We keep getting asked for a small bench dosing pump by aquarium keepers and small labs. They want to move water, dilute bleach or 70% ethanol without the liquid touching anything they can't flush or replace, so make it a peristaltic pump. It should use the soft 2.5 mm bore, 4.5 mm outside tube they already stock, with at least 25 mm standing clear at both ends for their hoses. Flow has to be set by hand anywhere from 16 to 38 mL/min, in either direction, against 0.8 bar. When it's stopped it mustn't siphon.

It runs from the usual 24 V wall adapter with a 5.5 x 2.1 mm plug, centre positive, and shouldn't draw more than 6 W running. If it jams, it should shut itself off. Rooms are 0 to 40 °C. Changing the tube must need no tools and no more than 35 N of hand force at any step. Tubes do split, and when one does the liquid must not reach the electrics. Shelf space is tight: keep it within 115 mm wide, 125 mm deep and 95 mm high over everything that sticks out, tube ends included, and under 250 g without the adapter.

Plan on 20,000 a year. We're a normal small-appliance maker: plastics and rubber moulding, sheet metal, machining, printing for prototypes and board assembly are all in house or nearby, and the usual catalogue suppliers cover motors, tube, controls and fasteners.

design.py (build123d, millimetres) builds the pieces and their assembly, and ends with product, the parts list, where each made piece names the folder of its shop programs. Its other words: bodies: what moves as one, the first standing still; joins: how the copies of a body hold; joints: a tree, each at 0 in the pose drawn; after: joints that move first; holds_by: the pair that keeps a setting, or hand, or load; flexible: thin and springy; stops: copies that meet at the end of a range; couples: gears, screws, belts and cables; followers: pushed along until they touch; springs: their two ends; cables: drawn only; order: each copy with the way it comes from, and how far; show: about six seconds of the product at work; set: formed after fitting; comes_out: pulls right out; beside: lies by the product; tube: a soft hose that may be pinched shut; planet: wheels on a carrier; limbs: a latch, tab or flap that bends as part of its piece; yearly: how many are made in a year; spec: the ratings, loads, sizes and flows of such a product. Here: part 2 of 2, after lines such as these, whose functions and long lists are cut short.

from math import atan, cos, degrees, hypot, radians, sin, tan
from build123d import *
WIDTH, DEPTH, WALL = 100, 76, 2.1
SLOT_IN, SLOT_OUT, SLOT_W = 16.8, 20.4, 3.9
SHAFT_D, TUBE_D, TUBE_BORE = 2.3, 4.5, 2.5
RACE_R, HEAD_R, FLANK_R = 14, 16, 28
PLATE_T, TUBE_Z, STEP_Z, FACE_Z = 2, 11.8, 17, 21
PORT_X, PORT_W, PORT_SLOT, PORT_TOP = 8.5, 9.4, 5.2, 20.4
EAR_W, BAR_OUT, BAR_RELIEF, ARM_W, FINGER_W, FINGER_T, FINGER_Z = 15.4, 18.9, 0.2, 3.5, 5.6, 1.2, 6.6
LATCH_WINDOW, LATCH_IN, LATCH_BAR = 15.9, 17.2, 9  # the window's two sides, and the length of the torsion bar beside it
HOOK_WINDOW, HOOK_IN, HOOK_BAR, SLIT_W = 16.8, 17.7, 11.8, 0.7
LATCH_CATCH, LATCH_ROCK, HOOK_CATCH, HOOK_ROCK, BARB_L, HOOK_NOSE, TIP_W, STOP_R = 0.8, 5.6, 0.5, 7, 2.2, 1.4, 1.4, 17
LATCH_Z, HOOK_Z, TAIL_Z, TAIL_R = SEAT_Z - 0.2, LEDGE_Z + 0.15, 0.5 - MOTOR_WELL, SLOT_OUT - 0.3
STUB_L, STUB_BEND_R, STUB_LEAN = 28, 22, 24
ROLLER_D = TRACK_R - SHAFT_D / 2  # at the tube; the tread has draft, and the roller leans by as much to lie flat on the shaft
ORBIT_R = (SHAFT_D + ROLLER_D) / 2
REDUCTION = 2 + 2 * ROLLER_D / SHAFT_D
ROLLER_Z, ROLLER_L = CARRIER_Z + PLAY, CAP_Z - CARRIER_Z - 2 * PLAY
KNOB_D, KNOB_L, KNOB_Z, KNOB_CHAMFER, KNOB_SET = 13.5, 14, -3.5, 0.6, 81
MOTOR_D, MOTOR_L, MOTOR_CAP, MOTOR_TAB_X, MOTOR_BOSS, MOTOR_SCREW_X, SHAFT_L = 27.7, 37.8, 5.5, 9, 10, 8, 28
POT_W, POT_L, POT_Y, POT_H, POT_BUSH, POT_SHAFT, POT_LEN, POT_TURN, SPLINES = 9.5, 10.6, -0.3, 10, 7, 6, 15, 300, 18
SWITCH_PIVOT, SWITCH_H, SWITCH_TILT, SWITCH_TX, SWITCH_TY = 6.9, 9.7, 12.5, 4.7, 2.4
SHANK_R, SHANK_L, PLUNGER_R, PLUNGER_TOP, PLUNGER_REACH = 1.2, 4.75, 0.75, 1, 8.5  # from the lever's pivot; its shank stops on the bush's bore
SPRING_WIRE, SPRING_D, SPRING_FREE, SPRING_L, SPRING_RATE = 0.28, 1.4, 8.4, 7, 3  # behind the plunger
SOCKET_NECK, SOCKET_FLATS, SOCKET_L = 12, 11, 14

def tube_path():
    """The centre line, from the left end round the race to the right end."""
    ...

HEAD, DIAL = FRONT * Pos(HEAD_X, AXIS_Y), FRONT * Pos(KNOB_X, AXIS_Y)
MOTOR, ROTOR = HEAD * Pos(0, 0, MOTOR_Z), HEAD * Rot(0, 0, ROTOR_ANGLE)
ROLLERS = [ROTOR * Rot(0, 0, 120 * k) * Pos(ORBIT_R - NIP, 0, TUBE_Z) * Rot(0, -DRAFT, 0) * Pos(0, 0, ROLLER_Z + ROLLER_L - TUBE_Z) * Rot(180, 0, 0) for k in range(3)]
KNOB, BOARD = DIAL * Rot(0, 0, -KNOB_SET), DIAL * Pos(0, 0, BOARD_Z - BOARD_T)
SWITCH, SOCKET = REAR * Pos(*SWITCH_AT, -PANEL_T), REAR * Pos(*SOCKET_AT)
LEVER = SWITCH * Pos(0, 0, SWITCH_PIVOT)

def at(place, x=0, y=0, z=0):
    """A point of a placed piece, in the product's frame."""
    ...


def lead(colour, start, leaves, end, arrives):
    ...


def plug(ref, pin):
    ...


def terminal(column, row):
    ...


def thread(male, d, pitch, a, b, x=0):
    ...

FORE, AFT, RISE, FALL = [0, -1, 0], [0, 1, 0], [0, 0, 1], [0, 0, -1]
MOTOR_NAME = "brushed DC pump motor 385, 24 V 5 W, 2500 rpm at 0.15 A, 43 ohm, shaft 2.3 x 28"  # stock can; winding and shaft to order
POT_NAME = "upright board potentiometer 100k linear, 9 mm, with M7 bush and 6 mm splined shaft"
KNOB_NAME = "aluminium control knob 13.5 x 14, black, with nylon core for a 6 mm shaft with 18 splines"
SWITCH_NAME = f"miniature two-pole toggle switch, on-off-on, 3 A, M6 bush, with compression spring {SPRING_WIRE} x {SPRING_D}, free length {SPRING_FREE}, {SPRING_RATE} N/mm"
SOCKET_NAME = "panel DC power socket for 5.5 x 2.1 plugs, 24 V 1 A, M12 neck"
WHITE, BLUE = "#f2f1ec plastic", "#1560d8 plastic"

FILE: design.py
LATCHES = {"right latch": LATCH_ROCK, "left latch": LATCH_ROCK}
HOOKS = {"upper hook": HOOK_ROCK, "lower hook": HOOK_ROCK}
LATCH_X, HOOK_Y = (LATCH_IN + BAR_OUT) / 2, (HOOK_IN + BAR_OUT) / 2
HEAD_OFF = {**LATCHES, "head": 22}
SHAFT_GRIP = [[f"Roller-{k}", other] for other in ("Motor shaft-1", "Pump tube-1") for k in (1, 2, 3)]

product = {
    "name": "Variable-speed mini peristaltic pump",
    "yearly": 20000,
    "pieces": {
        "Lower shell": {"folder": "lower_shell", "material": "ABS", "finish": WHITE},
        "Upper shell": {"folder": "upper_shell", "material": "ABS", "finish": WHITE},
        "Front panel": {"folder": "front_panel", "material": "ABS", "finish": WHITE},
        "Rear panel": {"folder": "rear_panel", "material": "ABS", "finish": WHITE},
        "Back plate": {"folder": "back_plate", "material": "acetal (POM)", "finish": BLUE},
        "Head cover": {"folder": "head_cover", "material": "acetal (POM)", "finish": BLUE},
        "Tube clip": {"folder": "tube_clip", "material": "PP", "finish": "#127a4a plastic"},
        "Carrier": {"folder": "carrier", "material": "PA6", "finish": "white plastic", "set": True},
        "Carrier cap": {"folder": "carrier_cap", "material": "PA6", "finish": "white plastic"},
        "Roller": {"folder": "roller", "material": "acetal (POM)", "finish": "white plastic"},
        "Hose joiner": {"folder": "hose_joiner", "material": "PP", "finish": "#e6e4ea plastic"},
        "Speed board": {"folder": "speed_board", "material": "FR4", "finish": "green plastic"},
        "Latch lid": {"folder": "latch_lid", "material": "ABS", "finish": WHITE},
        "Shaft seal": {"folder": "shaft_seal", "material": "rubber", "finish": "black plastic"},
        "Pump tube": {"bought": "peristaltic pump tube, TPE, 2.5 x 4.5", "material": "TPE", "finish": "#d9cc9c plastic", "grams": 1.5, "flexible": True, "tube": TUBE_D},
        "Motor": {"bought": MOTOR_NAME, "material": "steel", "finish": "zinc steel", "grams": 75,
                  "threads": [thread(False, 2.5, 0.45, 0, -3, s * MOTOR_SCREW_X) for s in (-1, 1)]},
        "Motor shaft": {"bought": MOTOR_NAME, "material": "steel", "finish": "steel", "grams": 1.2},
        "Potentiometer": {"bought": POT_NAME, "material": "zinc steel", "finish": "zinc steel", "grams": 3.4, "threads": [thread(True, POT_BUSH, 0.75, 0.5, 5)]},
        "Potentiometer shaft": {"bought": POT_NAME, "material": "aluminium", "finish": "aluminium", "grams": 1.1},
        "Potentiometer nut": {"bought": POT_NAME, "material": "nickel brass", "finish": "nickel", "grams": 0.7, "threads": [thread(False, POT_BUSH, 0.75, 0, 2)]},
        "Knob": {"bought": KNOB_NAME, "material": "aluminium", "finish": "black anodised", "grams": 1.3},
        "Knob core": {"bought": KNOB_NAME, "material": "PA6", "finish": "black plastic", "grams": 1},
        "Lamp": {"bought": "red LED 5 mm, 2 V 5 mA, on a spacer", "material": "epoxy", "finish": "#8c1420 plastic", "grams": 0.3},
        "Reversing switch": {"bought": SWITCH_NAME, "material": "brass", "finish": "nickel", "grams": 4, "threads": [thread(True, 6, 0.75, 0.5, 9)]},
        "Switch lever": {"bought": SWITCH_NAME, "material": "brass", "finish": "chrome", "grams": 0.73},
        "Switch plunger": {"bought": SWITCH_NAME, "material": "steel", "finish": "steel", "grams": 0.14},
        "Switch spring": {"bought": SWITCH_NAME, "material": "spring steel", "finish": "steel", "grams": 0.03},
        "Switch nut": {"bought": SWITCH_NAME, "material": "nickel brass", "finish": "nickel", "grams": 0.4, "threads": [thread(False, 6, 0.75, 0, 2)]},
        "Power socket": {"bought": SOCKET_NAME, "material": "pa6, glass-filled", "finish": "black plastic", "grams": 2.4, "threads": [thread(True, SOCKET_NECK, 1, -SOCKET_L, 0)]},
        "Socket nut": {"bought": SOCKET_NAME, "material": "nickel brass", "finish": "nickel", "grams": 2, "threads": [thread(False, SOCKET_NECK, 1, 0, 4.3)]},
        "Case screw": {"bought": "TAPPING 2.9x9.5"},
        "Motor screw": {"bought": "ISO7045 M2.5x5"},
        "Spring washer": {"bought": "DIN137 M2.5"},
        "Foot": {"bought": "FOOT 10x3"},
    },
    "bodies": {
        "frame": ["Lower shell-1"],
        "shaft": ["Motor shaft-1", "Shaft seal-1"],
        "head": ["Back plate-1"],
        "cover": ["Head cover-1", "Pump tube-1", "Tube clip-1", "Tube clip-2"],
        "rotor": ["Carrier-1", "Carrier cap-1"],
        **{f"roller {k}": [f"Roller-{k}"] for k in (1, 2, 3)},
        "knob": ["Potentiometer shaft-1", "Knob core-1", "Knob-1"],
        "lever": ["Switch lever-1", "Switch spring-1"],
        "plunger": ["Switch plunger-1"],
    },
    "joins": [
        ["Carrier-1", "Carrier cap-1", "stake"],
        ["Shaft seal-1", "Motor shaft-1", "press"],
        *[[f"Latch lid-{k}", "Front panel-1", "glue"] for k in (1, 2)],  # with solvent
        ["Knob core-1", "Potentiometer shaft-1", "press"],  # the split shaft springs in, and the knob can be pulled off
        ["Tube clip-1", "Pump tube-1", "clamp"], ["Tube clip-2", "Pump tube-1", "clamp"],
        ["Potentiometer-1", "Speed board-1", "solder"], ["Lamp-1", "Speed board-1", "solder"],
        *[[f"Foot-{k}", "Lower shell-1", "glue"] for k in (1, 2, 3, 4)],  # self-adhesive
    ],
    "joints": [
        {"name": "motor", "type": "hinge", "on": "frame", "moves": "shaft", "at": at(HEAD), "axis": FORE},
        {"name": "head", "type": "slide", "on": "frame", "moves": "head", "at": at(HEAD), "axis": FORE, "range": [0, 22], "after": LATCHES, "comes_out": True},
        {"name": "cover", "type": "slide", "on": "head", "moves": "cover", "at": at(HEAD), "axis": FORE, "range": [0, 20], "after": {**HEAD_OFF, **HOOKS}, "comes_out": True},
        # The rotor runs on its rollers in the tracks, and by its hub in the back plate; the tube keeps it in the opened cover
        {"name": "rotor", "type": "hinge", "on": "cover", "moves": "rotor", "at": at(HEAD, z=TUBE_Z), "axis": FORE},
        *[{"name": f"roller {k}", "type": "hinge", "on": "rotor", "moves": f"roller {k}", "at": at(place, z=ROLLER_L / 2), "axis": [round(-v, 4) for v in place.z_axis.direction]} for k, place in enumerate(ROLLERS, 1)],
        {"name": "speed", "type": "hinge", "on": "frame", "moves": "knob", "at": at(DIAL), "axis": AFT, "range": [-POT_TURN / 2 - KNOB_SET, POT_TURN / 2 - KNOB_SET],
         "holds_by": ["Potentiometer shaft-1", "Potentiometer-1"]},
        {"name": "direction", "type": "hinge", "on": "frame", "moves": "lever", "at": at(SWITCH, z=SWITCH_PIVOT), "axis": RISE, "range": [-SWITCH_TILT, SWITCH_TILT],
         "holds_by": ["Switch plunger-1", "Reversing switch-1"]},
        {"name": "plunger", "type": "slide", "on": "lever", "moves": "plunger", "at": at(LEVER), "axis": AFT, "range": [0, 0.5]},
    ],
    "stops": [{"joint": "direction", "at": s * SWITCH_TILT, "between": ["Switch lever-1", "Reversing switch-1"]} for s in (-1, 1)],
    "followers": [{"joint": "plunger", "between": ["Switch plunger-1", "Reversing switch-1"], "toward": -1}],
    "springs": [{"copy": "Switch spring-1", "from": ["lever", at(LEVER, z=PLUNGER_TOP + SPRING_L)], "to": ["plunger", at(LEVER, z=PLUNGER_TOP)]}],
    "limbs": [
        # Each twists two bars and also bends a little; a pad's own bending brings it onto its stop at the end of this range
        *[{"name": name, "of": "Back plate-1", "box": [[min(s * LATCH_WINDOW, s * SLOT_OUT), -FINGER_W / 2, LATCH_Z - BARB_L - 1], [max(s * LATCH_WINDOW, s * SLOT_OUT), FINGER_W / 2, FINGER_Z + 1]],
           "at": at(HEAD, s * LATCH_X, 0, (BAR_RELIEF + PLATE_T) / 2), "axis": [0, 0, -s], "range": [0, LATCH_ROCK]} for name, s in zip(LATCHES, (1, -1))],
        *[{"name": name, "of": "Back plate-1", "box": [[-ARM_W / 2 - 0.2, min(s * (HOOK_WINDOW + 0.05), s * SLOT_OUT), TAIL_Z - 1], [ARM_W / 2 + 0.2, max(s * (HOOK_WINDOW + 0.05), s * SLOT_OUT), HOOK_Z + HOOK_NOSE + 1]],
           "at": at(HEAD, 0, s * HOOK_Y, PLATE_T / 2), "axis": [-s, 0, 0], "range": [0, HOOK_ROCK], "after": HEAD_OFF} for name, s in zip(HOOKS, (1, -1))],
    ],
    "couples": [
        # The rollers slip by about 3%, and are driven only while the head is on the shaft
        {"follows": "rotor", "drive": "motor", "ratio": 1 / REDUCTION, "between": ["Roller-1", "Motor shaft-1"], "friction": True, "planet": True},
        *[{"follows": f"roller {k}", "drive": "motor", "ratio": (1 / REDUCTION - 1) * SHAFT_D / ROLLER_D, "between": [f"Roller-{k}", "Motor shaft-1"], "friction": True, "planet": True} for k in (1, 2, 3)],
    ],
    "cables": [
        # The rear panel's loom ends in one plug, the motor's leads in another
        lead("red", at(SOCKET, 0, 0, -SOCKET_L - 4), FORE, plug("J1", 1), FORE),
        lead("black", at(SOCKET, 0, -4, -SOCKET_L - 4), FORE, plug("J1", 2), FORE),
        lead("red", plug("J1", 3), AFT, terminal(-1, 1), AFT),
        lead("blue", plug("J1", 4), AFT, terminal(-1, -1), AFT),
        lead("yellow", plug("J1", 5), AFT, terminal(0, 1), AFT),
        lead("white", plug("J1", 6), AFT, terminal(0, -1), AFT),
        lead("red", terminal(-1, 1), FORE, terminal(1, -1), AFT),  # crossed links reverse the motor
        lead("blue", terminal(-1, -1), FORE, terminal(1, 1), AFT),
        lead("red", at(MOTOR, -MOTOR_TAB_X, 0, -MOTOR_L - 4.8), AFT, plug("J2", 1), FORE),
        lead("black", at(MOTOR, MOTOR_TAB_X, 0, -MOTOR_L - 4.8), AFT, plug("J2", 2), FORE),
    ],
    "beside": ["Hose joiner-1", "Hose joiner-2"],
    "order": [
        {"group": "board", "steps": [
            {"put": ["Speed board-1"]},
            {"put": ["Potentiometer-1", "Potentiometer shaft-1"], "from": FORE, "travel": 10},
            {"put": ["Lamp-1"], "from": FORE, "travel": 10}]},
        {"group": "front", "steps": [
            {"put": ["Front panel-1"]},
            {"put": ["Latch lid-1", "Latch lid-2"], "from": AFT, "travel": 10},
            {"put": ["Motor-1", "Motor shaft-1"], "from": AFT, "travel": 30},
            {"put": ["Spring washer-1", "Spring washer-2"], "from": FORE, "travel": 25},
            {"put": ["Motor screw-1", "Motor screw-2"], "from": FORE, "travel": 25},
            {"put": ["Shaft seal-1"], "from": FORE, "travel": 30},
            {"put": ["@board"], "from": AFT, "travel": 45},
            {"put": ["Potentiometer nut-1"], "from": FORE, "travel": 25}]},
        {"group": "rear", "steps": [
            {"put": ["Rear panel-1"]},
            {"put": ["Reversing switch-1", "Switch lever-1", "Switch plunger-1", "Switch spring-1"], "from": FORE, "travel": 25},
            {"put": ["Switch nut-1"], "from": AFT, "travel": 22},
            {"put": ["Power socket-1"], "from": AFT, "travel": 25},
            {"put": ["Socket nut-1"], "from": FORE, "travel": 22}]},
        {"group": "rotor", "steps": [
            {"put": ["Carrier-1"]},
            {"put": ["Roller-1", "Roller-2", "Roller-3"], "from": FORE, "travel": 18},
            {"put": ["Carrier cap-1"], "from": FORE, "travel": 6},  # then the studs are staked
            {"put": ["Pump tube-1"], "from": FALL, "travel": 65},  # drawn tight round the rollers, so that it lies flat on them
            {"put": ["Tube clip-1", "Tube clip-2"], "from": FORE, "travel": 15}]},
        {"group": "head", "steps": [
            {"put": ["Head cover-1"]},
            {"put": ["@rotor"], "from": AFT, "travel": 20},
            {"put": ["Back plate-1"], "from": AFT, "travel": 12}]},
        {"put": ["Lower shell-1"]},
        {"put": ["@front"], "from": RISE, "travel": 45},
        {"put": ["@rear"], "from": RISE, "travel": 45},  # then its loom is plugged into the board
        {"put": ["Upper shell-1"], "from": RISE, "travel": 35},
        {"put": [f"Case screw-{k}" for k in (1, 2, 3, 4)], "from": FALL, "travel": 52},
        {"put": [f"Foot-{k}" for k in (1, 2, 3, 4)], "from": FALL, "travel": 5},
        {"put": ["Knob-1", "Knob core-1"], "from": FORE, "travel": 25},
        {"put": ["@head"], "from": FORE, "travel": 30},
        {"put": ["Hose joiner-1", "Hose joiner-2"], "from": RISE, "travel": 10},
    ],
    "show": [
        {"light": True, "move": {"speed": -200}, "seconds": 0.6},
        {"move": {"direction": SWITCH_TILT}, "seconds": 0.4},
        {"move": {"motor": 1500}, "seconds": 1.2, "steady": True},
        {"move": {"speed": 50, "motor": 6000}, "seconds": 1.6, "steady": True},
        {"move": {"direction": 0}, "seconds": 0.3},
        {"move": LATCHES, "seconds": 0.4},
        {"move": {"head": 22}, "seconds": 0.8},
        {"move": {"head": 0}, "seconds": 0.6},
        {"move": dict.fromkeys(LATCHES, 0), "seconds": 0.2},
    ],
    "spec": {
        "size": [WIDTH, None, None], "grams": 185, "volts": 24, "watts": 5, "bar": 1,
        "wetted": ["Pump tube-1", "Hose joiner-1", "Hose joiner-2"], "meets": ["water", "ethanol", "bleach"], "range_c": [0, 40],
        "mates": [],  # tube and head follow no ware standard
        "flows": [{"of": "water", "bar": 1, "in": at(HEAD, -PORT_X, PORT_TOP + STUB_L - 1, TUBE_Z), "out": at(HEAD, *(tube_path() @ 0.99 + Vector(0, 0, TUBE_Z))), "bore": TUBE_BORE}],
        "acts": [
            {"act": "push a hose barb into a tube end", "mate": "hose barb, 3.2 mm crest", "from": 0, "to": 7, "grip": "Pump tube-1", "at": at(HEAD, -PORT_X, PORT_TOP + STUB_L - 8, TUBE_Z), "hold": "Pump tube-1",
             "by": ["stretch of the tube over the barb"], "curve": [[0, 0], [3, 11], [4, 10], [7, 15]], "source": "estimated from usual values"},
            {"act": "plug in the adapter", "mate": "DC plug 5.5 x 2.1", "from": 0, "to": 9, "grip": "Power socket-1", "at": at(SOCKET, z=2), "hold": "Upper shell-1",
             "by": ["the bought socket's spring contact"], "curve": [[0, 0], [3, 1], [5, 9], [6, 6], [9, 7]], "source": "estimated from usual values"},
            {"act": "switch on, forward or reverse", "joint": "direction", "from": 0, "to": SWITCH_TILT, "grip": "Switch lever-1", "at": at(SWITCH, z=SWITCH_PIVOT + 11), "hold": "Upper shell-1",
             "by": ["Switch spring-1", ["Switch plunger-1", "Reversing switch-1"]], "curve": [[0, 0], [0.3, 3.6], [3, 3.6], [5, 1.6], [7.5, 0], [10, -1.5], [12.2, -1.5], [SWITCH_TILT, 3]],
             "source": "worked: 4.2 to 5.5 N of spring on the detent's flanks, friction 0.1"},
            {"act": "set the flow", "joint": "speed", "from": -POT_TURN / 2 - KNOB_SET, "to": POT_TURN / 2 - KNOB_SET, "grip": "Knob-1", "at": at(KNOB, KNOB_D / 2, 0, 7), "hold": "Upper shell-1",
             "by": ["grease and wiper of the bought potentiometer"], "curve": [[-231, 14], [-226, 10], [66, 10], [69, 20]], "source": "data sheet: 20 N mm at most"},
            {"act": "pinch a latch (both at once)", "joint": "right latch", "from": 0, "to": LATCH_ROCK, "grip": "right latch", "at": at(HEAD, BAR_OUT - 0.04, 0, FINGER_Z - 0.2), "hold": "Upper shell-1",
             "by": ["right latch"], "curve": [[0, 0], [LATCH_ROCK, 14]], "source": "worked by finite elements: free at 10 N on the pad, on its stop at 14 N"},
            {"act": "pull the head off", "joint": "head", "from": 0, "to": 22, "grip": "Head cover-1", "at": at(HEAD, HEAD_R, 0, TUBE_Z), "hold": "Upper shell-1",
             "by": SHAFT_GRIP, "curve": [[0, 0], [0.3, 22], [7.8, 22], [11.7, 13], [14.7, 10], [16, 0], [22, 0]], "source": "worked: friction 0.2 on three rollers, each pressed on with 37 N"},
            {"act": "pinch a hook's tail (both at once)", "joint": "upper hook", "from": 0, "to": HOOK_ROCK, "grip": "upper hook", "at": at(HEAD, 0, BAR_OUT + 0.1, TAIL_Z + 0.5), "hold": "Head cover-1",
             "by": ["upper hook"], "curve": [[0, 0], [HOOK_ROCK, 7]], "source": "worked by finite elements: free at 4 N on the tail, on its stop at 7 N"},
            {"act": "lift the cover to change the tube", "joint": "cover", "from": 0, "to": 20, "grip": "Head cover-1", "at": at(HEAD, HEAD_R, 0, TUBE_Z), "hold": "Back plate-1",
             "by": ["rollers pressed on the rear track by the squeezed tube"], "curve": [[0, 0], [0.3, 5], [3, 4], [4.5, 1], [7, 0], [20, 0]], "source": "worked: friction 0.25 on 20 N"},
            {"act": "snap the cover shut", "joint": "cover", "from": 20, "to": 0, "grip": "Head cover-1", "at": at(HEAD, 0, -ORBIT_R, FACE_Z), "hold": "Back plate-1",
             "by": ["the rear track draws the rotor upright against the squeezed tube", "upper hook", "lower hook"], "curve": [[20, 0], [6.4, 0], [5.9, 8], [5, 10], [3.2, 14], [2.8, 8], [0.3, 8], [0, 5]], "source": "worked: friction 0.25, lead-ins of 45 and 15 degrees"},
            {"act": "push the head home", "joint": "head", "from": 22, "to": 0, "grip": "Head cover-1", "at": at(HEAD, 0, -ORBIT_R, FACE_Z), "hold": "Upper shell-1",
             "by": [*SHAFT_GRIP, "right latch", "left latch"], "curve": [[22, 0], [16.2, 0], [14.8, 25], [14.5, 11], [12.6, 12], [11.7, 20], [11.2, 14], [7.8, 22], [0, 22]], "source": "worked: friction 0.2, lead-in 15 degrees"},
        ],
    },
}
